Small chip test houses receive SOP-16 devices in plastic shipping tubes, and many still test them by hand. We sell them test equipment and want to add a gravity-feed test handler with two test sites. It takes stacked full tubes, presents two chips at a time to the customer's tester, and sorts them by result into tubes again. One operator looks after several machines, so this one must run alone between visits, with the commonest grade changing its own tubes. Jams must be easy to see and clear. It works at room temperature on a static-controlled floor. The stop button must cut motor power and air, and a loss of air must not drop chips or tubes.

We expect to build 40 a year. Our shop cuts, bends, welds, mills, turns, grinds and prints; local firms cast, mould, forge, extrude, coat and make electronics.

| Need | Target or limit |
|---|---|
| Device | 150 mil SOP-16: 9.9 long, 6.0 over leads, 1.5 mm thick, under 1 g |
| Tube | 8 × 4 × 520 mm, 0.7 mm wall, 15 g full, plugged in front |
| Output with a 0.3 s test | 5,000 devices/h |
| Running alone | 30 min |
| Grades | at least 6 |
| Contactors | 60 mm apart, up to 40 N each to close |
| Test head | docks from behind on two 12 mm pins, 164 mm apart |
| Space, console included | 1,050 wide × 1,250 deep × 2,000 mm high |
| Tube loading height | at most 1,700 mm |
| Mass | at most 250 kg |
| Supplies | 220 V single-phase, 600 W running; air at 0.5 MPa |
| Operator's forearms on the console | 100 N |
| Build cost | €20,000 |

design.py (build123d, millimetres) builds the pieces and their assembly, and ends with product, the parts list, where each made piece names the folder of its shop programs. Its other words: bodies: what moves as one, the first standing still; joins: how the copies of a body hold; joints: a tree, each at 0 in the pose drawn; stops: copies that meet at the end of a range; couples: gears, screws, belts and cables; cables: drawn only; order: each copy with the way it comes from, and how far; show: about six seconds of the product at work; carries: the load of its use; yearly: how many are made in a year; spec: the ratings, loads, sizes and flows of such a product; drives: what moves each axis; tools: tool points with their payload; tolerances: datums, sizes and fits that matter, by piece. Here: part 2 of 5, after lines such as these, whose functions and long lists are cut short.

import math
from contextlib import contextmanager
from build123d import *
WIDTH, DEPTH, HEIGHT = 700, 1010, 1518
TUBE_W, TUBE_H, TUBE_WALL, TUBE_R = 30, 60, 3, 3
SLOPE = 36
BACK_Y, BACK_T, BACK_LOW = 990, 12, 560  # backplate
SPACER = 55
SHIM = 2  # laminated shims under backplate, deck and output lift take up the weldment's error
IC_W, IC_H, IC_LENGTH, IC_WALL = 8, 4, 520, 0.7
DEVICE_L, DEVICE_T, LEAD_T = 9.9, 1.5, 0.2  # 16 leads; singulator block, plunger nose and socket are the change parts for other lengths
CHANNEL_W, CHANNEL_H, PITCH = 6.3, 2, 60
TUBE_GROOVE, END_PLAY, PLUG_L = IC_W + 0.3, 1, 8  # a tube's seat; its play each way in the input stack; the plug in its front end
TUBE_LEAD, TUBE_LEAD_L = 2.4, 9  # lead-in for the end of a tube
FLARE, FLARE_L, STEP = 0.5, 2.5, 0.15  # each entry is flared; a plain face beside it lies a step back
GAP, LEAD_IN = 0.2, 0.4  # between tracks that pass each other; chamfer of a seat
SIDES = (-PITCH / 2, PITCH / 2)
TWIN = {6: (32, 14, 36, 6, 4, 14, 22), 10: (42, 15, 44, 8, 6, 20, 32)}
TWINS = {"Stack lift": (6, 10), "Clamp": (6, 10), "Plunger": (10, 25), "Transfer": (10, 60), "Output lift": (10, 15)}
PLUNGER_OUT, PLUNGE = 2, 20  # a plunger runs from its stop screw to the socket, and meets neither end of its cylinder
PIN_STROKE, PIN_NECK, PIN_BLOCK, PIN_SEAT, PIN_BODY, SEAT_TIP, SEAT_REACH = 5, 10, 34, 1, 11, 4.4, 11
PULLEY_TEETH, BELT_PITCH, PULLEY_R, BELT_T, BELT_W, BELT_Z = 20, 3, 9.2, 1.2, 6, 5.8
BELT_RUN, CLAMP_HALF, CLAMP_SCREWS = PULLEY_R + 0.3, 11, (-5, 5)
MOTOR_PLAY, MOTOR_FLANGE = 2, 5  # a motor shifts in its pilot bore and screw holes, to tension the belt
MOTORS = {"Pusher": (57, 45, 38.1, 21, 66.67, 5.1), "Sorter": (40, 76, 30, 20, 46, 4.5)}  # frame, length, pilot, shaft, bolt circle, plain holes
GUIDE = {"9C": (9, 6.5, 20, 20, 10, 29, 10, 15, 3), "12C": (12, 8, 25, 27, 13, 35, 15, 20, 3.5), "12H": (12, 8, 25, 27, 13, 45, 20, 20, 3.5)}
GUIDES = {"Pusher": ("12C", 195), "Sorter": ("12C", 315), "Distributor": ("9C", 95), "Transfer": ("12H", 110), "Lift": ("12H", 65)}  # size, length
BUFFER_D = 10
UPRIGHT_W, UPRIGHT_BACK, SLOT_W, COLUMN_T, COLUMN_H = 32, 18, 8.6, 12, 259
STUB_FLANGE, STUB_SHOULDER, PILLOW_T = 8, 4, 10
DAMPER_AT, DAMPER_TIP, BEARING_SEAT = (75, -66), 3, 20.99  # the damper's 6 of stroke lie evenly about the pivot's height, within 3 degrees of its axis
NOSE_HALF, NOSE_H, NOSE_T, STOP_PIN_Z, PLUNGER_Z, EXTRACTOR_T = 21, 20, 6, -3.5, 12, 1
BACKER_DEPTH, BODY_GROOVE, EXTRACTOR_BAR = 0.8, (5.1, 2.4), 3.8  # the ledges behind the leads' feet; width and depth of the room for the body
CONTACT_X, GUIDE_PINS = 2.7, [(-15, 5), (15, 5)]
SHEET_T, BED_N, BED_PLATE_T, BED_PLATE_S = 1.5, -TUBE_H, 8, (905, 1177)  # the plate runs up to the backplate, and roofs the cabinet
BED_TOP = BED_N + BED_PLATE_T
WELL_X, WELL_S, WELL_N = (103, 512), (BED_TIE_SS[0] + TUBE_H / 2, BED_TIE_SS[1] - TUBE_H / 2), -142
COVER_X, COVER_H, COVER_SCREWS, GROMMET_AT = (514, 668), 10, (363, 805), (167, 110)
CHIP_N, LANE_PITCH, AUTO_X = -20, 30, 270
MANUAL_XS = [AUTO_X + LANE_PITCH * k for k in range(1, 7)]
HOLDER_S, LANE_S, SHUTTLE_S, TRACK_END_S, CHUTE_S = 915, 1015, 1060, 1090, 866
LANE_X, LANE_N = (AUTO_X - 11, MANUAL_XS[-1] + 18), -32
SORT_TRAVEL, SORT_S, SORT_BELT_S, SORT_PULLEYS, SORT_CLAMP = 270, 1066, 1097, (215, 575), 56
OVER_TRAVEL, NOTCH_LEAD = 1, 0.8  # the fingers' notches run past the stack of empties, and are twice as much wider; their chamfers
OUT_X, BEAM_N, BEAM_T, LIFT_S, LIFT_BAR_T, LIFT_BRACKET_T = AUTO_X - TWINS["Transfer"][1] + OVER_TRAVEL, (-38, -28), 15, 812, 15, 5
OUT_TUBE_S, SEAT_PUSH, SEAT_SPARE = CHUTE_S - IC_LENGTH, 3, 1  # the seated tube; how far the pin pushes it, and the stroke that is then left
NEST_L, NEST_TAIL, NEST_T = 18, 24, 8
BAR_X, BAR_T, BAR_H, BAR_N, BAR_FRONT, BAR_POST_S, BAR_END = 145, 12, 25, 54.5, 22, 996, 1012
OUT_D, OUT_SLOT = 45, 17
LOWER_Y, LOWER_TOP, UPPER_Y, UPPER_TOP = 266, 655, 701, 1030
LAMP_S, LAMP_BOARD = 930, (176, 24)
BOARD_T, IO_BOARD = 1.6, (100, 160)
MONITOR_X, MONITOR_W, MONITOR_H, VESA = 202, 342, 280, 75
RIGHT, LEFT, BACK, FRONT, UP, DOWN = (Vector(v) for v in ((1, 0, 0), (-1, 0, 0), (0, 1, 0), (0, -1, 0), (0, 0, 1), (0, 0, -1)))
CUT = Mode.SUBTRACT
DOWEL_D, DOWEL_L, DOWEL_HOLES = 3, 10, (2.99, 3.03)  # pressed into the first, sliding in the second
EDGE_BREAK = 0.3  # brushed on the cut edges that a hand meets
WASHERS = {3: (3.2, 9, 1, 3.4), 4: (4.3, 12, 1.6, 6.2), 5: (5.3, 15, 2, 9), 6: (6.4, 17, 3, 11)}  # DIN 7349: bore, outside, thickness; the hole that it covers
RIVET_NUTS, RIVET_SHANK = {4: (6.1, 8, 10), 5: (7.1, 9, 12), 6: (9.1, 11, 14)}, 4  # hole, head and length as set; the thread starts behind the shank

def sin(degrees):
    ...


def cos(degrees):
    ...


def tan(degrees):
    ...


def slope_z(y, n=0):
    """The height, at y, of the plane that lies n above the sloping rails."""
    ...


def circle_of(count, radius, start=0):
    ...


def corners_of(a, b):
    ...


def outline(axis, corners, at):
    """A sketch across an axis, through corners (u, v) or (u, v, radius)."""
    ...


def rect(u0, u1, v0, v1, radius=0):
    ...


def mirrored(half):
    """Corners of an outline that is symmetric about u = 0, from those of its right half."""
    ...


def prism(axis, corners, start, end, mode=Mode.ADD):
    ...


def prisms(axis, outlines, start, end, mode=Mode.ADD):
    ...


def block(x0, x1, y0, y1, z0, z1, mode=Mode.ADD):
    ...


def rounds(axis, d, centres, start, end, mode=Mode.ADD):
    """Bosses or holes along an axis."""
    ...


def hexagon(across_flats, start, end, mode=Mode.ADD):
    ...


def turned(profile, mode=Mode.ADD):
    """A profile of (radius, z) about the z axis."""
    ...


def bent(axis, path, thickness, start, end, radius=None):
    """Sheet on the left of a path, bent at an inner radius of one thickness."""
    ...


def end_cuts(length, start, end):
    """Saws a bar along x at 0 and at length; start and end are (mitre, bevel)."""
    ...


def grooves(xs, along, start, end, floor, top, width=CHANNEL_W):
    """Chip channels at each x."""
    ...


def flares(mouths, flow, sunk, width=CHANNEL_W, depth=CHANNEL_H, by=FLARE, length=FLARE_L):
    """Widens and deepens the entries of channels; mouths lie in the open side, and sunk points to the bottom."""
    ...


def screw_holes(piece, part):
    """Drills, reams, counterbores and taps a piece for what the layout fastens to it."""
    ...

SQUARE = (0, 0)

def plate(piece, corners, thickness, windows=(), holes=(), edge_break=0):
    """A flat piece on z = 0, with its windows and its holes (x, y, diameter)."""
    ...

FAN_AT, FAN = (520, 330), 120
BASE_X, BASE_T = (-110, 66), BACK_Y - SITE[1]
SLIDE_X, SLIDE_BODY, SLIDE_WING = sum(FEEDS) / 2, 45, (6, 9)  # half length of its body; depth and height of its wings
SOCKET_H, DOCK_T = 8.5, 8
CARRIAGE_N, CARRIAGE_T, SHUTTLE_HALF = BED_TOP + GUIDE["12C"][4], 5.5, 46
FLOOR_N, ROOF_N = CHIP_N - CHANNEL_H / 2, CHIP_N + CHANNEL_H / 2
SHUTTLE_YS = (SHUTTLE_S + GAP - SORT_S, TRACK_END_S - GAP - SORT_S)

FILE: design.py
def make_shuttle_carriage():
    """Its pad is the floor of the shuttle's pockets, with a chamfer where the chips come on."""
    pad, entry = FLOOR_N - CARRIAGE_N, SHUTTLE_YS[1]
    with BuildPart() as p:
        prism("Z", rect(-SHUTTLE_HALF, SORT_CLAMP + CLAMP_HALF, -15, SORT_BELT_S - SORT_S), 0, CARRIAGE_T)
        block(-SHUTTLE_HALF, SHUTTLE_HALF, *SHUTTLE_YS, CARRIAGE_T, pad)
        prism("X", [(entry, pad - FLARE), (entry, pad), (entry - FLARE / tan(30), pad)], -SHUTTLE_HALF, SHUTTLE_HALF, CUT)
        screw_holes("Shuttle carriage", p.part)
    return p.part


def make_shuttle_block():
    with BuildPart() as p:
        block(-SHUTTLE_HALF, SHUTTLE_HALF, *SHUTTLE_YS, 0, PIN_BLOCK)
        grooves(SIDES, "Y", *SHUTTLE_YS, 0, CHANNEL_H)
        flares([(x, SHUTTLE_YS[1], 0) for x in SIDES], FRONT, UP)
        screw_holes("Shuttle block", p.part)
    return p.part


RISER, RISER_L = LANE_N - BED_TOP, 130
LANE_XS = [x - AUTO_X for x in MANUAL_XS]  # the lane pieces lie about the automatic lane, at the heads of the manual tubes
LANE_LEFT, LANE_RIGHT = (x - AUTO_X for x in LANE_X)


def make_lane_riser():
    with BuildPart() as p:
        block(0, RISER_L, -RISER / 2, RISER / 2, -RISER / 2, RISER / 2)
        screw_holes("Lane riser", p.part)
    return p.part


def lane_outline(step, chute=CHUTE_S - LANE_S):
    end = SHUTTLE_S - LANE_S
    return [(LANE_LEFT, chute), (-LANE_LEFT, chute), (-LANE_LEFT, step, 6 if step else 1.5), (LANE_RIGHT, step), (LANE_RIGHT, end), (LANE_LEFT, end)]


def make_lane_block():
    """Seven lanes; the six manual ones open into seats for the tubes, flared at the sides and floor for a hand's aim."""
    top, seat = ROOF_N - LANE_N, CHIP_N - IC_H / 2 - LANE_N
    with BuildPart() as p:
        prism("Z", lane_outline(HOLDER_S - LANE_S), 0, top)
        grooves([0, *LANE_XS], "Y", CHUTE_S - LANE_S, SHUTTLE_S - LANE_S, top - CHANNEL_H, top)
        flares([(x, SHUTTLE_S - LANE_S, top) for x in (0, *LANE_XS)], FRONT, DOWN)
        grooves(LANE_XS, "Y", HOLDER_S - LANE_S, 0, seat, top, TUBE_GROOVE)
        flares([(x, HOLDER_S - LANE_S, top) for x in LANE_XS], BACK, DOWN, TUBE_GROOVE, top - seat, TUBE_LEAD, TUBE_LEAD_L)
        prism("Z", [(20, -6.5, 3.2), (LANE_RIGHT, -6.5), (LANE_RIGHT, 0), (20, 0, 3.2)], seat, top, CUT)
        screw_holes("Lane block", p.part)
    return p.part


def make_lane_cover():
    """With a sight slot over each lane."""
    slots = [rect(x - 1.5, x + 1.5, 4, 22, 1.5) for x in (0, *LANE_XS)] + [rect(-1.5, 1.5, y, y + 45, 1.5) for y in (-118, -65)]
    return plate("Lane cover", lane_outline(0, CHUTE_S - LANE_S + NEST_TAIL + GAP), 4, slots)


def make_tube_nest():
    """Dowelled on the end of the automatic lane. The lift brings the tube's mouth up between its flared walls and against its roof,
    which put the bore in line with the lane."""
    half, roof, wall = IC_W / 2 + 0.1, CHIP_N + IC_H / 2 - ROOF_N, -2
    low = wall - TUBE_LEAD
    with BuildPart() as p:
        prism("X", [(-NEST_L, low), (-GAP, low), (-GAP, 0), (NEST_TAIL, 0), (NEST_TAIL, NEST_T), (-NEST_L, NEST_T)], LANE_LEFT, -LANE_LEFT)
        prism("Z", mirrored([(half, -NEST_L), (half, 3, 2.6)]), low, roof, CUT)
        prism("Y", mirrored([(half + TUBE_LEAD, low), (half, wall)]), -NEST_L, 0, CUT)
        screw_holes("Tube nest", p.part)
    return p.part


BRIDGE_X, BRIDGE_Y, BRIDGE_T, LEAF_T = (LANE_PITCH / 2, LANE_RIGHT), (-35, -GAP), 6, 0.5
LEAF_FREE = 5  # degrees that the fingers are bent further than they sit


def make_tube_bridge():
    with BuildPart() as p:
        block(*BRIDGE_X, *BRIDGE_Y, 0, BRIDGE_T)
        grooves(LANE_XS, "Y", *BRIDGE_Y, 0, CHIP_N + IC_H / 2 - ROOF_N + 0.15, TUBE_GROOVE)
        screw_holes("Tube bridge", p.part)
    return p.part


def make_comb_spring():
    """Each finger presses a manual tube into its seat with about 2 N."""
    press, finger = CHIP_N + IC_H / 2 - ROOF_N - BRIDGE_T - 0.35, 3
    with BuildPart() as p:
        bent("X", [(-64, press + 3), (-56, press), (-40, 0), (-6, 0)], LEAF_T, LANE_XS[0] - finger, LANE_XS[-1] + finger, 4 * LEAF_T)
        prisms("Z", [[(x + finger, -70), (x + LANE_PITCH - finger, -70), (x + LANE_PITCH - finger, -30, 4), (x + finger, -30, 4)] for x in LANE_XS[:-1]],
               -10, 2, CUT)
        screw_holes("Comb spring", p.part)
    return p.part


BELT_GUARD_H = 17


def make_belt_guard():
    """Covers the servo's pulley, the belt's rear run and the idler's rear half; the carriage runs in front of it."""
    idler, roof, near, far = SORT_PULLEYS[0] - SORT_PULLEYS[1], BELT_GUARD_H - 2.8, 6.7, 13.3
    with BuildPart() as p:
        prism("Z", [(idler - 19, 1.5), (-19, 1.5, 3.2), (-19, -29), (29, -29, 3), (29, 29, 3), (idler - 19, 29, 3)], 0, BELT_GUARD_H)
        rounds("Z", 30, [(0, 0), (idler, 0)], 0, roof, CUT)
        prisms("Z", [rect(idler, 0, near, far), rect(-19, 0, -far, -near)], 0, roof, CUT)
        prism("Z", rect(-25, 25, -25, 25, 5.5), 0, 8, CUT)
        screw_holes("Belt guard", p.part)
    return p.part


LAMP_XS = [x + 12 - (MANUAL_XS[0] + MANUAL_XS[-1] + LANE_PITCH) / 2 for x in MANUAL_XS]
LAMP_PLUG, LAMP_Y, LAMP_SCREWS = (70, -6), 6, [(-LANE_PITCH * 2.5, -6), (LANE_PITCH * 1.5, -6)]
IO_PLUGS = {"field": (0, 62), "computer": (0, -62), "supply": (41, 60)}
IO_SCREWS = corners_of(IO_BOARD[0] - 10, IO_BOARD[1] - 10)


def circuit_board(sizes, holes):
    with BuildPart() as p:
        block(-sizes[0] / 2, sizes[0] / 2, -sizes[1] / 2, sizes[1] / 2, 0, BOARD_T)
        for d, centres in holes:
            rounds("Z", d, centres, 0, BOARD_T, CUT)
    return p.part


def make_lamp_board():
    return circuit_board(LAMP_BOARD, [(3.2, LAMP_SCREWS), (0.9, [(x + lead, LAMP_Y) for x in LAMP_XS for lead in (-1.27, 1.27)])])


def make_interface_board():
    """Sixteen opto-coupled inputs and sixteen valve outputs."""
    return circuit_board(IO_BOARD, [(3.2, IO_SCREWS)])


# ---------------------------------------------------------------- unloader

BAR_START = (BAR_FRONT + BAR_N * sin(SLOPE)) / cos(SLOPE)
UPRIGHT_N = BEAM_N[1] + 0.3
LOWER_FOOT, UPPER_FOOT = slope_z(LOWER_Y + OUT_D / 2, UPRIGHT_N), slope_z(UPPER_Y + OUT_D / 2, UPRIGHT_N)
BAR_FACE = BAR_X + BAR_T / 2 - OUT_X
LEDGE_X, LEDGE_Z, LEDGE_D = (-67, 12), 256, 38


def make_unloader_bar():
    with BuildPart() as p:
        block(-BAR_H, BAR_END, -BAR_T / 2, BAR_T / 2, -BAR_H / 2, BAR_H / 2)
        end_cuts(BAR_END - BAR_START, (0, SLOPE), SQUARE)
        screw_holes("Unloader bar", p.part)
    return p.part


def make_bar_bracket():
    return plate("Bar bracket", [(-7, 0), (40, 0), (40, 45, 10), (16, 120, 2), (-7, 120, 2)], COLUMN_T)


def make_bracket_foot():
    return plate("Bracket foot", rect(-7, 40, 0, 38), COLUMN_T)


def make_bar_post():
    return plate("Bar post", mirrored([(16, 0), (16, BAR_N + BAR_H / 2 - BED_TOP, 4)]), COLUMN_T)


def output_upright(piece, height, facing):
    """Stands plumb, with its foot cut to the slope."""
    with BuildPart() as p:
        rise = OUT_D / 2 * tan(SLOPE)
        prism("X", [(-OUT_D / 2, -rise), (OUT_D / 2, rise), (OUT_D / 2, height), (-OUT_D / 2, height)], -UPRIGHT_W / 2, UPRIGHT_W / 2)
        grooves([0], "Z", -OUT_D, height, facing * (OUT_D / 2 - OUT_SLOT), facing * OUT_D / 2, SLOT_W)
        screw_holes(piece, p.part)
    return p.part


def make_lower_upright():
    return output_upright("Lower upright", LOWER_TOP - LOWER_FOOT, 1)


def make_upper_upright():
    return output_upright("Upper upright", UPPER_TOP - UPPER_FOOT, -1)


LOWER_ARM, UPPER_ARM = slope_z(LOWER_Y - COLUMN_T / 2, BAR_N), slope_z(UPPER_Y + OUT_D + COLUMN_T / 2, BAR_N)


def hanger(piece, foot, top, edge_break):
    """Hangs an upright on the bar; y is the height from the bar."""
    half = UPRIGHT_W / 2
    return plate(piece, [*foot, (half, top, 2), (-half, top, 2), (-half, 30, 8), (BAR_FACE, 16), (BAR_FACE, -16), (-half, -30, 8)], COLUMN_T,
                 edge_break=edge_break)


def make_lower_hanger(edge_break=EDGE_BREAK):
    low = LEDGE_Z - LOWER_ARM
    return hanger("Lower hanger", [(-UPRIGHT_W / 2, low + 30, 8), (LEDGE_X[0], low + 20, 2), (LEDGE_X[0], low, 2), (UPRIGHT_W / 2, low, 2)],
                  LOWER_TOP - 12 - LOWER_ARM, edge_break)


def make_upper_hanger(edge_break=EDGE_BREAK):
    return hanger("Upper hanger", [(-UPRIGHT_W / 2, -90, 2), (UPRIGHT_W / 2, -90, 2)], 215, edge_break)


LEDGE = [(0, 0), (LEDGE_D, 0), (LEDGE_D, slope_z(LOWER_Y + LEDGE_D, BEAM_N[0] - 0.1) - LEDGE_Z), (0, slope_z(LOWER_Y, BEAM_N[0] - 0.1) - LEDGE_Z)]


def make_beam_ledge():
    """The transfer beam's lower end slides on it."""
    with BuildPart() as p:
        prism("X", LEDGE, *LEDGE_X)
        screw_holes("Beam ledge", p.part)
    return p.part


TRANSFER_S, TRANSFER_GUIDE_S, BEAM_X = 930, 975, OUT_X - 5
FINGER_HALF, FINGER_LIP, FINGER_TIP = 12, 3, 12
FINGER_SS = (OUT_TUBE_S - SEAT_PUSH - FINGER_LIP + FINGER_HALF, 850)
BEAM_CARRIAGE = (32, 44, 10)


def make_transfer_beam(edge_break=EDGE_BREAK):
    """Its tail passes over the guide's block, and is screwed to the carriage."""
    low, high, tail, over = BED_TOP + 1.5, BEAM_N[1], TRANSFER_GUIDE_S - TRANSFER_S + BEAM_CARRIAGE[1] / 2, CARRIAGE_N + 0.5
    return plate("Transfer beam", [(324 - TRANSFER_S, BEAM_N[0]), (-400, BEAM_N[0], 200), (-60, low, 200), (22, low, 2), (22, over, 4), (tail, over, 2),
                                   (tail, high, 2), (324 - TRANSFER_S, high)], BEAM_T, edge_break=edge_break)


def make_beam_carriage():
    """Joins the beam to its ball guide, which takes the yaw off the cylinder's rods."""
    width, length, thickness = BEAM_CARRIAGE
    return plate("Beam carriage", [(0, -length / 2), (width, -length / 2, 3), (width, length / 2, 3), (0, length / 2)], thickness)


def finger(piece, lip):
    """Its notch takes the lowest empty tube, and its tip pushes the full one off the lowered saddles.
    A lip keeps the tube from sliding down the slope; the seat pin passes under it and rises through its gap."""
    height, left, right = BEAM_N[1] - BEAM_N[0], -TUBE_GROOVE / 2, TUBE_GROOVE / 2 + 2 * OVER_TRAVEL
    start, floor, gap = lip - FINGER_HALF, height - IC_H, SEAT_TIP / 2 + 0.4
    with BuildPart() as p:
        block(BEAM_X + BEAM_T - AUTO_X, FINGER_TIP, -FINGER_HALF, FINGER_HALF, 0, height)
        prism("Y", [(left - NOTCH_LEAD, height), (left, height - NOTCH_LEAD), (left, floor), (right, floor), (right, height - NOTCH_LEAD),
                    (right + NOTCH_LEAD, height)], start, FINGER_HALF, CUT)
        if lip:
            prism("Z", rect(left - 3, right + 3, start, start + 4, 1.9), floor, height, CUT)
            prism("Z", rect(-gap, gap, -FINGER_HALF - 5, start, 1.7), 0, height, CUT)
            block(0, FINGER_TIP, -FINGER_HALF, start, 0, floor - 0.3, CUT)
        screw_holes(piece, p.part)
    return p.part


def make_lower_finger():
    return finger("Lower finger", FINGER_LIP)


def make_upper_finger():
    return finger("Upper finger", 0)


LIFT_N, SEAT_S = (-52, -40), OUT_TUBE_S + SEAT_SPARE - (PIN_NECK + PIN_STROKE + PIN_SEAT + PIN_BODY + SEAT_REACH)
LIFT_GUIDE_S, LIFT_BLOCK_N, LIFT_CARRIAGE_T = LIFT_S - 40, -95, 5
LIFT_BRACKET_SCREWS = (26, 86)  # along the bracket's flange, each on a shim


def make_lift_bracket():
    reach = WELL_S[1] - SHEET_T - SHIM - LIFT_S
    with BuildPart() as p:
        bent("Z", [(LIFT_BRACKET_SCREWS[1] + 10, reach), (0, reach), (0, LIFT_GUIDE_S - LIFT_S - 14)], LIFT_BRACKET_T, 0, 66)
        screw_holes("Lift bracket", p.part)
    return p.part


def make_lift_bar(edge_break=EDGE_BREAK):
    """The post at its lower end carries the seating cylinder. A ball guide takes the bar's moment, and the lift's rods only push."""
    (low, high), start = LIFT_N, SEAT_S - LIFT_S
    return plate("Lift bar", [(start, low), (23, low), (23, high), (start + 30, high, 4), (start + 30, CHIP_N + 9, 2), (start, CHIP_N + 9, 2)], LIFT_BAR_T,
                 edge_break=edge_break)


def make_lift_carriage():
    """Joins the lift bar to its ball guide."""
    low, high = LIFT_BLOCK_N - 16, LIFT_N[1]
    return plate("Lift carriage", [(-16, low, 3), (16, low, 3), (16, high, 2), (-50, high, 2), (-50, LIFT_N[0], 4)], LIFT_CARRIAGE_T)


def make_tube_saddle():
    """Its sloping walls centre the tube; the right one is a ramp, over which the fingers push a full tube into the well."""
    seat = CHIP_N - IC_H / 2 - LIFT_N[1]
    with BuildPart() as p:
        block(-LIFT_BAR_T / 2, LIFT_BAR_T / 2, -12, 12, 0, seat + 1.5)
        half = TUBE_GROOVE / 2
        prism("Y", [(-half, seat), (half, seat), (half + 1.5 / tan(30), seat + 1.5), (-half - 1.5, seat + 1.5)], -12, 12, CUT)
        screw_holes("Tube saddle", p.part)
    return p.part


# ---------------------------------------------------------------- bought parts

def screw_shape(standard, d, length):
    """Head on z = 0, shank toward -z."""
    r, tip = d / 2, min(0.12 * d, 0.6)
    shank, top = [(0, -length), (r - tip, -length), (r, tip - length)], 0
    with BuildPart() as p:
        if standard == "ISO4762":
            head, top = {2.5: 4.5, 3: 5.5, 4: 7, 5: 8.5, 6: 10}[d] / 2, d
            turned(shank + [(r, 0), (head, 0), (head, 0.9 * d), (0.9 * head, d), (0, d)])
        elif standard == "ISO7380":
            head, top = {3: 5.7, 4: 7.6, 5: 9.5}[d] / 2, 0.55 * d
            turned(shank + [(r, 0), (head, 0), (head, 0.15 * top), (0.9 * head, 0.4 * top), (0.42 * head, top), (0, top)])
        elif standard == "ISO10642":
            turned(shank + [(r, -0.62 * d), (1.12 * d, 0), (0, 0)])
        elif standard == "ISO4017":
            turned(shank + [(r, 0), (0, 0)])
            hexagon(NUTS[d][0], 0, {4: 2.8, 8: BOLT_HEAD}[d])
        else:
            turned(shank + [(r, 0), (0, 0)])
        if standard != "ISO4017":
            hexagon(0.8 * d if standard == "ISO4762" else 0.55 * d, top - 0.4 * d, top, CUT)
    return p.part


STOP_BOLTS = {"Stop bolt": 50, "Level stop bolt": 65, "Damper bolt": 80}
BOLT_HEAD, NUTS = 5.3, {4: (7, 3.2), 5: (8, 4.7), 8: (13, 6.8), 16: (24, 14.8), 22: (26, 5)}


def make_dowel():
    with BuildPart() as p:
        r = DOWEL_D / 2
        turned([(0, 0), (r - 0.3, 0), (r, 0.3), (r, DOWEL_L - 0.3), (r - 0.3, DOWEL_L), (0, DOWEL_L)])
    return p.part


def make_diamond_pin():
    """Its free half is relieved along x, toward the round pin, so that the pitch of the holes may stray."""
    r = DOWEL_D / 2
    with BuildPart() as p:
        add(make_dowel())
        prisms("Z", [[(side * x, y) for x, y in ((0.4, r), (0.9, 0), (0.4, -r), (r, -r), (r, r))] for side in (-1, 1)], DOWEL_L / 2, DOWEL_L, CUT)
    return p.part


def washer(d):
    return ring(*WASHERS[d][:3])


def nut(d):
    flats, height = NUTS[d]
    with BuildPart() as p:
        hexagon(flats, 0, height)
        rounds("Z", d, [(0, 0)], 0, height, CUT)
    return p.part


def rivet_nut(d):
    """Flush in its countersink."""
    hole, head, length = (size / k for size, k in zip(RIVET_NUTS[d], (2, 2, 1)))
    with BuildPart() as p:
        turned([(d / 2 + 0.3, 0), (head, 0), (hole, hole - head), (hole, -length), (d / 2, -length), (d / 2, -RIVET_SHANK), (d / 2 + 0.3, -RIVET_SHANK)])
    return p.part


def make_cable_cleat():
    with BuildPart() as p:
        prism("Y", mirrored([(24, 0), (24, 4), (12, 4), (12, 14, 4)]), -7, 7)
        rounds("Y", 8, [(x, 7) for x in (-5, 5)], -7, 7, CUT)
        screw_holes("Cable cleat", p.part)
    return p.part


def ring(inside, outside, height):
    with BuildPart() as p:
        turned(rect(inside / 2, outside / 2, 0, height))
    return p.part


def make_bearing_outer_ring():
    """With the room of the balls."""
    with BuildPart() as p:
        turned([(9.05, 0), (10.5, 0), (10.5, 5), (9.05, 5), (9.05, 4.7), (7.5, 4.7), (7.5, 0.3), (9.05, 0.3)])
    return p.part


def twin_body(kind):
    """The rods leave z = 0 upward; the ports stand on +y."""
    bore, stroke = TWINS[kind]
    width, thick, length, _, rod, pitch, _ = TWIN[bore]
    rods = [(-pitch / 2, 0), (pitch / 2, 0)]
    with BuildPart() as p:
        prism("Z", rect(-width / 2, width / 2, -thick / 2, thick / 2, 1.5), -length - stroke, 0)
        rounds("Z", rod + 0.1, rods, -6, 0, CUT)
        rounds("Z", bore, rods, -12 - stroke, -6, CUT)
        rounds("Y", 7, [(x, -(length + stroke) / 2) for x, _ in rods], thick / 2, thick / 2 + 8)
        screw_holes(f"{kind} cylinder", p.part)
    return p.part


def twin_rods(kind):
    bore, stroke = TWINS[kind]
    width, thick, _, flange, rod, pitch, _ = TWIN[bore]
    rods = [(-pitch / 2, 0), (pitch / 2, 0)]
    with BuildPart() as p:
        block(1 - width / 2, width / 2 - 1, 1 - thick / 2, thick / 2 - 1, 1, 1 + flange)
        rounds("Z", rod, rods, -6 - stroke, 1)
        rounds("Z", bore - 0.1, rods, -12 - stroke, -6 - stroke)
        screw_holes(f"{kind} rods", p.part)
    return p.part


PIN_LENGTH, PISTON_Z, PIN_PORT = 26, -14, (-8.5, 0, -22)


def make_pin_cylinder():
    """Pull type: the spring lies behind the piston, and the elbow feeds the rod's side."""
    with BuildPart() as p:
        turned([(0, -PIN_LENGTH), (4.5, -PIN_LENGTH), (4.5, -PIN_NECK), (5, -PIN_NECK), (5, 0), (0, 0)])
        hexagon(12, PISTON_Z, -PIN_NECK)
        block(PIN_PORT[0] - 2.2, -4, -2.2, 2.2, PISTON_Z, -PIN_NECK - 0.5)
        rounds("Z", 4, [PIN_PORT[:2]], PIN_PORT[2], PISTON_Z)
        turned([(0, PISTON_Z - 3 - PIN_STROKE), (3, PISTON_Z - 3 - PIN_STROKE), (3, PISTON_Z), (1.55, PISTON_Z), (1.55, 0), (0, 0)], CUT)
    return p.part


def make_pin_rod():
    face = PISTON_Z - PIN_STROKE
    with BuildPart() as p:
        turned([(0, face - 3), (2.95, face - 3), (2.95, face), (1.5, face), (1.5, 7), (0, 7)])
    return p.part


SHIFT_LENGTH, SHIFT_REACH = 165, BASE_X[1] - SLIDE_X - SLIDE_BODY
SHIFT_STAGE = 35  # each of its two strokes; the slide meets its stop screws before the cylinder meets its own ends
SHIFT_PORTS = [(0, 30, 15), (0, 18, 90), (0, 18, 153)]  # rod side, with its regulator; front stage; rear stage


def make_distributor_cylinder():
    """Its nose points to -z."""
    bottom, (_, top, rod_side) = 12 + 2 * SHIFT_STAGE, SHIFT_PORTS[0]
    with BuildPart() as p:
        turned([(2.55, -8), (5, -8), (5, 0), (9.5, 0), (9.5, SHIFT_LENGTH), (0, SHIFT_LENGTH), (0, bottom), (8, bottom), (8, 6), (2.55, 6)])
        for x, y, z in SHIFT_PORTS:
            rounds("Y", 7, [(x, z)], 8.5, y)
        rounds("X", 10, [(top - 10, rod_side)], -22, 6)
    return p.part


def make_distributor_rod():
    middle, end = 6 + SHIFT_STAGE, -SHIFT_REACH - 16
    with BuildPart() as p:
        turned([(0, end), (2.5, end), (2.5, middle), (7.95, middle), (7.95, middle + 6), (0, middle + 6)])
    return p.part


ACTUATOR_D, ACTUATOR_L, ACTUATOR_SHAFT = 50, 44, PILLOW_T + STUB_SHOULDER + STUB_FLANGE


def make_tilt_actuator():
    with BuildPart() as p:
        turned([(0, -ACTUATOR_L), (ACTUATOR_D / 2, -ACTUATOR_L), (ACTUATOR_D / 2, 0), (9.2, 0), (9.2, 2), (4.05, 2), (4.05, -10), (8, -10), (8, -20), (0, -20)])
        rounds("X", 8, [(y, -22) for y in (-7, 7)], 20, 33)
        screw_holes("Tilt actuator", p.part)
    return p.part


def make_tilt_rotor():
    with BuildPart() as p:
        turned([(0, -19.95), (7.95, -19.95), (7.95, -10.05), (3.98, -10.05), (3.98, ACTUATOR_SHAFT), (0, ACTUATOR_SHAFT)])
        block(-4, 4, 3.5, 4, ACTUATOR_SHAFT - 9, ACTUATOR_SHAFT, CUT)
    return p.part


def make_vibrator():
    """Hangs by its flange, on z = 0."""
    with BuildPart() as p:
        block(-44, 44, -12, 12, -5, 0)
        prism("Y", rect(-24, 24, -50, -4, 3), -12, 12)
        rounds("Y", 28, [(0, -28)], -12, -9, CUT)
        rounds("Y", 19, [(0, -28)], -11, -9)
        rounds("Y", 5, [(x, z - 28) for x, z in corners_of(34, 32)], -12, -8, CUT)
        screw_holes("Vibrator", p.part)
    return p.part


DAMPER_SEAT, DAMPER_THREAD = 25, 14


def make_damper():
    low = DAMPER_TIP - DAMPER_SEAT
    with BuildPart() as p:
        turned([(0, low), (5, low), (5, low + 5), (2, low + 5), (2, -DAMPER_THREAD), (7, -DAMPER_THREAD), (7, 0), (12.5, 0), (12.5, 42), (11, 44), (0, 44)])
    return p.part


def guide_rail(kind):
    size, length = GUIDES[kind]
    width, height = GUIDE[size][:2]
    with BuildPart() as p:
        prism("X", mirrored([(width / 2, 0), (width / 2, height - 3.5), (width / 2 - 1, height - 2.5), (width / 2, height - 1.5),
                             (width / 2, height)]), 0, length)
        screw_holes(f"{kind} rail", p.part)
    return p.part


def guide_block(kind):
    rail, crown, _, width, height, length, along_rail, across, thread = GUIDE[GUIDES[kind][0]]
    side = rail / 2 + 0.03
    with BuildPart() as p:
        block(-length / 2, length / 2, -width / 2, width / 2, 2.5, height)
        prism("X", mirrored([(side, 0), (side, crown - 3.5), (side - 1, crown - 2.5), (side, crown - 1.5), (side, crown + 0.03)]), -length / 2, length / 2, CUT)
        rounds("Z", 3, corners_of(along_rail, across), height - thread, height, CUT)
    return p.part


def make_buffer():
    with BuildPart() as p:
        turned([(0, -6), (2, -6), (2, 0), (BUFFER_D / 2, 0), (BUFFER_D / 2, 12), (0, 12)])
    return p.part


def motor_body(kind):
    """A NEMA 23 stepper or a 40 mm servo, its flange on z = 0; the corners are fluted for the heads of its bolts."""
    frame, length, pilot, _, bolt_circle, hole = MOTORS[kind]
    half, bolts = frame / 2, circle_of(4, bolt_circle / 2, 45)
    with BuildPart() as p:
        prism("Z", rect(-half, half, -half, half, 1), -MOTOR_FLANGE, 0)
        prism("Z", rect(-half, half, -half, half, frame / 4), -length, -MOTOR_FLANGE)
        rounds("Z", 10, bolts, -length, -MOTOR_FLANGE, CUT)
        rounds("Z", hole, bolts, -MOTOR_FLANGE, 0, CUT)
        rounds("Z", pilot, [(0, 0)], 0, 1.6)
        block(half, half + 8, -7, 7, 6 - length, 20 - length)
        turned([(0, -30), (10, -30), (10, -10), (4.05, -10), (4.05, 1.6), (0, 1.6)], CUT)
    return p.part


def motor_rotor(kind):
    shaft = MOTORS[kind][3]
    with BuildPart() as p:
        turned([(0, -29.95), (9.95, -29.95), (9.95, -10.05), (3.99, -10.05), (3.99, shaft), (0, shaft)])
        block(3.5, 4, -4, 4, 4, shaft, CUT)
    return p.part


def toothed_wheel(bore):
    """Rim and flanges of a 3M pulley."""
    low, high = BELT_Z - 0.2, BELT_Z + BELT_W + 0.2
    turned([(bore / 2, low - 0.8), (12, low - 0.8), (12, low), (PULLEY_R, low), (PULLEY_R, high), (12, high), (12, high + 0.8), (bore / 2, high + 0.8)])
    rounds("Z", 1.8, circle_of(PULLEY_TEETH, PULLEY_R - 0.3, 180 / PULLEY_TEETH), low, high, CUT)


def make_drive_pulley():
    with BuildPart() as p:
        toothed_wheel(8)
        turned(rect(4, 8, -3, BELT_Z - 1))
        screw_holes("Drive pulley", p.part)
    return p.part


def make_idler_wheel():
    with BuildPart() as p:
        toothed_wheel(8.06)
        rounds("Z", 12.2, [(0, 0)], 10.45, 13, CUT)
    return p.part


def make_idler_stud():
    with BuildPart() as p:
        turned([(0, -7), (2.5, -7), (2.5, 0), (6, 0), (6, BELT_Z - 1.05), (4, BELT_Z - 1.05), (4, 10.5), (6, 10.5), (6, 12.8), (0, 12.8)])
        hexagon(4, 9, 12.8, CUT)
    return p.part


def belt(pulleys):
    """Its back."""
    span = pulleys[1] - pulleys[0]
    with BuildPart() as p:
        with BuildSketch():
            SlotCenterToCenter(span, 2 * (PULLEY_R + BELT_T))
            SlotCenterToCenter(span, 2 * PULLEY_R, mode=CUT)
        extrude(amount=BELT_W)
    return p.part


SENSOR_H = 14
LONG_SLEEVE = COLUMN_T + OUT_D - OUT_SLOT - 1  # reaches through hanger and upright, to just behind the ends of the empty tubes


def sensor(sleeve):
    with BuildPart() as p:
        turned(([(0, -sleeve), (1.5, -sleeve), (1.5, -4)] if sleeve else [(0, -4)]) + [(2, -4), (2, 0), (2.5, 0), (2.5, SENSOR_H), (0, SENSOR_H)])
        hexagon(7, 0, 3)
    return p.part


def make_block_sensor():
    """Its lens looks over the stand, toward -z."""
    with BuildPart() as p:
        prism("Z", rect(-15, 15, -15, 16, 1.5), 0, 18)
        rounds("Z", 7, [(0, 11)], -2, 0)
        screw_holes("Block sensor", p.part)
    return p.part


def make_test_socket():
    """Two rows of eight contacts at 1.27 pitch, for MS-012; they point to +z. Two guide pins draw the nose in line before the leads touch,
    and their collars are the hard stop."""
    middle, nose = STOP_PIN_Z + 1 + DEVICE_L / 2, BASE_T + BACK_T - STEP - PLUNGE
    contacts = [rect(x - 0.25, x + 0.25, y - 0.3, y + 0.3) for x in (-CONTACT_X, CONTACT_X) for y in (middle + 1.27 * (k - 3.5) for k in range(8))]
    with BuildPart() as p:
        prism("Z", rect(-19, 19, -16, 16, 3), 0, SOCKET_H)
        prisms("Z", contacts, SOCKET_H, nose + BACKER_DEPTH - LEAD_T)
        rounds("Z", 6, GUIDE_PINS, SOCKET_H, nose - EXTRACTOR_T)
        rounds("Z", 2.98, GUIDE_PINS, SOCKET_H, nose + 3.5)
        with Locations(*[(*at, nose + 3.5) for at in GUIDE_PINS]):
            Cone(1.49, 0.7, 2, align=(Align.CENTER, Align.CENTER, Align.MIN))
        screw_holes("Test socket", p.part)
    return p.part


VALVE_XS, VALVE_TOP = [10.5 * (k - 4.5) for k in range(10)], 43

AIR_PORTS = [(x, y, VALVE_TOP) for x in VALVE_XS for y in (-22, -12)]
INPUT_PORTS = [(x, y, 30) for x in VALVE_XS for y in (16, 25)]


def make_valve_manifold():
    with BuildPart() as p:
        block(-65, 65, -30, 30, 0, 14)
        prisms("Z", [rect(x - 5, x + 5, -28, 8) for x in VALVE_XS], 14, VALVE_TOP - 7)
        block(-53, 53, 10, 30, 14, 30)
        rounds("Z", 7, [port[:2] for port in AIR_PORTS], VALVE_TOP - 7, VALVE_TOP)
        screw_holes("Valve manifold", p.part)
    return p.part


def make_air_unit():
    """Inlet elbow, filter, regulator and dump valve, on a wall at z = 0."""
    with BuildPart() as p:
        block(-22, 70, -20, 20, 0, 50)
        rounds("X", 12, [(0, 26)], -36, -22)
        rounds("Z", 14, [(-36, 0)], 18, 56)
        rounds("Y", 38, [(0, 26)], -100, -20)
        rounds("Y", 32, [(0, 26)], 20, 62)
        block(34, 62, 20, 55, 10, 40)
        rounds("Z", 20, [(0, 0)], 50, 66)
        rounds("Y", 16, [(0, 71)], -45, 22)
        screw_holes("Air unit", p.part)
    return p.part


def make_regulator():
    with BuildPart() as p:
        block(-22, 22, -14, 26, 0, 30)
        rounds("Y", 28, [(0, 16)], 26, 64)
        rounds("X", 12, [(6, 15)], -36, 36)
        rounds("Z", 40, [(0, 0)], 30, 46)
        rounds("Z", 34, [(0, 0)], 44, 46, CUT)
        screw_holes("Regulator", p.part)
    return p.part


def make_spacer():
    with BuildPart() as p:
        hexagon(8, 0, SPACER)
        rounds("Z", 4, [(0, 0)], -6, 0)
        screw_holes("Spacer", p.part)
    return p.part


def earth_stud_shape(root, depth):
    """Stud, nut, ring terminal and lock nut, on z = 0."""
    with BuildPart() as p:
        turned([(0, -depth), (root, -depth), (root, 0.5), (2, 0.5), (2, 12), (0, 12)])
        hexagon(7, 0, 4)
        rounds("Z", 10, [(0, 0)], 4, 6)
        hexagon(7, 6, 9.2)
    return p.part


def make_cover_screw():
    """Its smooth, low head gives the fingers no grip: the hatch opens with a key only."""
    with BuildPart() as p:
        turned([(0, -14), (2, -14), (2, 0), (10, 0), (10, 0.6), (5, 3.5), (0, 3.5)])
        hexagon(3, 1, 3.5, CUT)
    return p.part


def make_gap_seal():
    with BuildPart() as p:
        block(TUBE_W + 1, WIDTH - TUBE_W - 1, -10, 0, 0, 4)
    return p.part


def make_standoff():
    with BuildPart() as p:
        turned([(2, -1), (4, -1), (4, 0), (3.57, 0), (3.57, COVER_H), (2, COVER_H)])
    return p.part


def open_grommet(d, groove):
    with BuildPart() as p:
        r = d / 2
        turned([(r - 2, 1.5), (r + 1, 1.5), (r + 1, 0), (r, 0), (r, -groove), (r + 1, -groove), (r + 1, -groove - 1.5), (r - 2, -groove - 1.5)])
    return p.part


def make_grommet():
    with BuildPart() as p:
        turned([(13, -3.5), (23, -3.5), (23, -SHEET_T), (22, -SHEET_T), (22, 0), (31, 0), (31, 16), (28, 19), (13, 19)])
    return p.part


BUTTON_DEPTH = 38


def push_button(head, height):
    """For a 22.5 hole."""
    with BuildPart() as p:
        turned([(0, -BUTTON_DEPTH), (10, -BUTTON_DEPTH), (10, -12), (11, -12), (11, 0), (13, 0), (13, 3), (9.5, 3), (9.5, height - 6), (head / 2, height - 6),
                (head / 2, height - 2), (head / 2 - 3, height), (0, height)])
    return p.part


def make_lamp():
    with BuildPart() as p:
        turned([(0, 0), (2.9, 0), (2.9, 1), (2.5, 1), (2.5, 8.6, 2.4), (0, 8.6)])
        prisms("Z", [rect(x - 0.25, x + 0.25, -0.25, 0.25) for x in (-1.27, 1.27)], -4, 0)
    return p.part


def make_levelling_foot():
    with BuildPart() as p:
        turned([(0, 0), (33, 0), (35, 2), (35, 18), (32, 21), (24, 21), (24, 14), (8, 14), (8, 88), (0, 88)])
    return p.part


def make_foot_cushion():
    with BuildPart() as p:
        turned([(8, 14), (24, 14), (24, 28), (18, 36), (8, 36)])
    return p.part


def make_ic_tube():
    with BuildPart() as p:
        prism("Y", rect(-IC_W / 2, IC_W / 2, -IC_H / 2, IC_H / 2), 0, IC_LENGTH)
        prism("Y", rect(IC_WALL - IC_W / 2, IC_W / 2 - IC_WALL, IC_WALL - IC_H / 2, IC_H / 2 - IC_WALL), 0, IC_LENGTH, CUT)
    return p.part


def make_tube_plug():
    with BuildPart() as p:
        prism("Y", rect(IC_WALL - IC_W / 2, IC_W / 2 - IC_WALL, IC_WALL - IC_H / 2, IC_H / 2 - IC_WALL), 0, PLUG_L)
    return p.part


TOWER_D, TOWER_BODY, TOWER_TIERS, TIER_H = 55, 292, (381, 443, 505), 52


def make_tower_base():
    with BuildPart() as p:
        turned([(6, 0), (43, 0), (43, 7), (16, 9), (13, 44), (9, 44), (9, 12), (6, 12)])
        screw_holes("Tower base", p.part)
    return p.part


def make_tower_body():
    """Body, and the rings between the lenses."""
    r, top = TOWER_D / 2, TOWER_TIERS[-1] + TIER_H + 9
    seats = [corner for z in TOWER_TIERS for corner in ((r, z), (r - 4, z), (r - 4, z + TIER_H), (r, z + TIER_H))]
    with BuildPart() as p:
        turned([(0, TOWER_BODY), (r, TOWER_BODY), *seats, (r, top - 3), (r - 3, top), (0, top)])
    return p.part


SCREEN, MONITOR_T, STAND_Y = (304, 228), 42, 142


def make_monitor():
    """Upright, its face on y = 0, about the middle of the VESA 75 pattern."""
    w, h = MONITOR_W / 2, MONITOR_H / 2
    with BuildPart() as p:
        prism("Y", rect(-w, w, -h, h, 3), 0, 20)
        loft([outline("Y", rect(12 - w, w - 12, 12 - h, h - 12, 10), 20), outline("Y", rect(45 - w, w - 45, 40 - h, h - 40, 10), MONITOR_T)])
        block(-SCREEN[0] / 2, SCREEN[0] / 2, 0, 5, 7 - SCREEN[1] / 2, 7 + SCREEN[1] / 2, CUT)
        prisms("Y", [rect(x - 6, x + 6, 9 - h, 13 - h) for x in (-55, -33, -11, 11, 33, 55, 130)], -1.5, 0)
        screw_holes("Monitor", p.part)
    return p.part


def make_screen():
    with BuildPart() as p:
        block(1 - SCREEN[0] / 2, SCREEN[0] / 2 - 1, 3, 5, 8 - SCREEN[1] / 2, 6 + SCREEN[1] / 2)
    return p.part


MONITOR_Z = 48 + MONITOR_H / 2


def make_monitor_stand():
    with BuildPart() as p:
        prism("Z", rect(-46, 46, -60, 30, 10), 0, 5)
        prism("X", [(-22, 5), (26, 5), (26, MONITOR_Z - 20), (4, MONITOR_Z + 10), (4, 44), (-22, 40)], -26, 26)
        prism("Y", rect(-46, 46, MONITOR_Z - 46, MONITOR_Z + 46, 6), 0, 4)
        screw_holes("Monitor stand", p.part)
    return p.part


KEYBOARD, KEY = (286, 142, 14), 19
KEY_ROWS = [[1] * 3 + [1.25, 5] + [0.95] * 5, [1.75] + [1] * 10 + [1.25, 1], [1.5] + [1] * 10 + [1.5, 1], [1.25] + [1] * 11 + [0.75, 1], [1] * 14, [0.875] * 16]


def make_keyboard():
    width, depth, height = KEYBOARD
    keys = []
    for row, units in enumerate(KEY_ROWS):
        for k, unit in enumerate(units):
            x, y = KEY * (sum(units[:k]) - 7), 9 + KEY * row
            keys.append(rect(x + 2, x + KEY * unit - 2, y + 2, y + KEY - (2 if row < 5 else 6)))
    with BuildPart() as p:
        prism("Z", rect(-width / 2, width / 2, 0, depth, 4), 0, height)
        prisms("Z", keys, height, height + 5)
    return p.part


BALL_AT, BALL_D = (-30, 88, 28), 40


def make_trackball():
    """A palm rest, with the ball under the thumb."""
    with BuildPart() as p:
        for z, (x, y), (a, b) in ((0, (8, 66), (42, 66)), (14, (8, 66), (41, 64)), (32, (11, 64), (32, 52)), (43, (14, 62), (17, 30)), (46, (15, 62), (5, 10))):
            with BuildSketch(Plane.XY.offset(z)), Locations((x, y)):
                Ellipse(a, b)
        loft()
        with BuildSketch(), Locations((BALL_AT[0], BALL_AT[1] - 10)):
            Ellipse(26, 38)
        extrude(amount=BALL_AT[2] - 2)
        with Locations(BALL_AT):
            Sphere(BALL_D / 2, mode=CUT)
    return p.part


def make_ball():
    with BuildPart() as p:
        Sphere(BALL_D / 2)
    return p.part


RAIL_H, RAIL_L = 7.5, 480
# What sits on the EN 60715 35 mm rail: width, height, depth
DIN_UNITS = {"Breaker": (36, 82, 72), "Contactor": (45, 77, 86), "Safety relay": (23, 99, 114), "Power supply": (63, 125, 114),
             "Terminal row": (40, 56, 47), "Earth row": (80, 56, 47), "Fuse row": (42, 72, 47)}
# What is screwed on by two lugs: width, height, depth
BOXES = {"Servo drive": (45, 150, 130), "Stepper driver": (34, 118, 76), "Line filter": (50, 90, 40), "Computer": (396, 254, 174)}


def make_din_rail():
    with BuildPart() as p:
        prism("X", mirrored([(13.5, 0), (13.5, RAIL_H - 1), (17.5, RAIL_H - 1), (17.5, RAIL_H), (12.5, RAIL_H), (12.5, 1)]), -RAIL_L / 2, RAIL_L / 2)
        screw_holes("DIN rail", p.part)
    return p.part


def din_unit(piece):
    width, height, depth = DIN_UNITS[piece]
    with BuildPart() as p:
        prism("X", mirrored([(height / 2, 3), (height / 2, depth - 18), (22, depth - 18), (22, depth)]), -width / 2, width / 2)
        prism("X", mirrored([(18, 3), (17, RAIL_H - 1.5), (17, RAIL_H - 1), (17.55, RAIL_H - 1), (17.55, RAIL_H)]), -width / 2, width / 2, CUT)
        prisms("X", [rect(y - 0.8, y + 0.8, 3, 28) for y in (-20.3, 20.3)] + [rect(y - 0.3, y + 0.3, RAIL_H, 28) for y in (-17.25, 17.25)], -width / 2,
               width / 2, CUT)  # sprung feet
    return p.part


def lugged_box(piece):
    width, height, depth = BOXES[piece]
    with BuildPart() as p:
        block(-width / 2, width / 2, -height / 2, height / 2, 0, depth)
        block(-width / 2, width / 2, -height / 2 - 14, height / 2 + 14, 0, 2)
        prisms("Z", [rect(6 - width / 2, width / 2 - 6, y - 6, y + 6) for y in (-height / 4, height / 4)], depth, depth + 5)
        screw_holes(piece, p.part)
    return p.part


def wire_duct(piece, length, divided=False):
    with BuildPart() as p:
        prism("X", mirrored([(15, 0), (15, 40), (13.5, 40), (13.5, 2)]), -length / 2, length / 2)
        prisms("Y", [rect(x - 2.5, x + 2.5, 10, 40) for x in range(10 - length // 2, length // 2 - 5, 12)], -15, 15, CUT)
        if divided:
            block(-length / 2, length / 2, -0.75, 0.75, 2, 40)
        screw_holes(piece, p.part)
    return p.part


def make_isolator():
    with BuildPart() as p:
        prism("Z", rect(-58, 58, -18, 18, 4), 0, 28)
        block(-50, 50, -6, 6, 28, 39)
        block(-26, 26, -10, 10, 0, 4, CUT)
        screw_holes("Isolator", p.part)
    return p.part


def make_fan():
    with BuildPart() as p:
        prism("Z", rect(-FAN / 2, FAN / 2, -FAN / 2, FAN / 2, 6), 0, 25)
        turned(rect(22, 57, 0, 25), CUT)
        for angle in range(0, 180, 45):
            with Locations(Location((0, 0, 23), (0, 0, angle))):
                Box(116, 5, 4)
        screw_holes("Fan", p.part)
    return p.part


def make_tester_plug():
    """DB-25, fixing holes 47.04 apart."""
    with BuildPart() as p:
        prism("Z", rect(-28, 28, -7, 7, 2), 0, 6)
        prism("Z", rect(-19.5, 19.5, -4.5, 4.5, 2), -7, 14)
        screw_holes("Tester plug", p.part)
    return p.part


def make_mains_gland():
    with BuildPart() as p:
        turned([(5, -8), (8, -8), (8, 0), (7.6, 0), (7.6, 5.5), (10.6, 5.5), (10.6, 19), (7.6, 25), (5, 25)])
        hexagon(19, 0, 3.5)
        rounds("Z", 10, [(0, 0)], -8, 25, CUT)
    return p.part


def make_gland_nut():
    with BuildPart() as p:
        hexagon(22, 0, 5)
        rounds("Z", 16, [(0, 0)], 0, 5, CUT)
    return p.part


# ---------------------------------------------------------------- layout: where each copy stands, what fastens it, and in which order

FRAME = "frame"
PLACES, BODY_OF, BUSHES, SCREWS = {}, {}, {}, {}
JOINS, JOINTS, DRIVES, STOPS, COUPLES = [], [], [], [], []
ORDER = []
BENCH = [ORDER]
RIVETING = {}  # frame tube: the steps that set its rivet nuts
GUIDE_BLOCKS = [f"{kind} block" for kind in GUIDES]  # sold with their threads


def numbers(vector):
    return [round(v, 3) + 0.0 for v in Vector(vector)]


def piece_of(copy):
    return copy.rpartition("-")[0]


def place_of(copy):
    return Station(PLACES[piece_of(copy)][int(copy.rpartition("-")[2]) - 1])


def join(how, copy, *others):
    JOINS.extend([copy, other, how] for other in others)
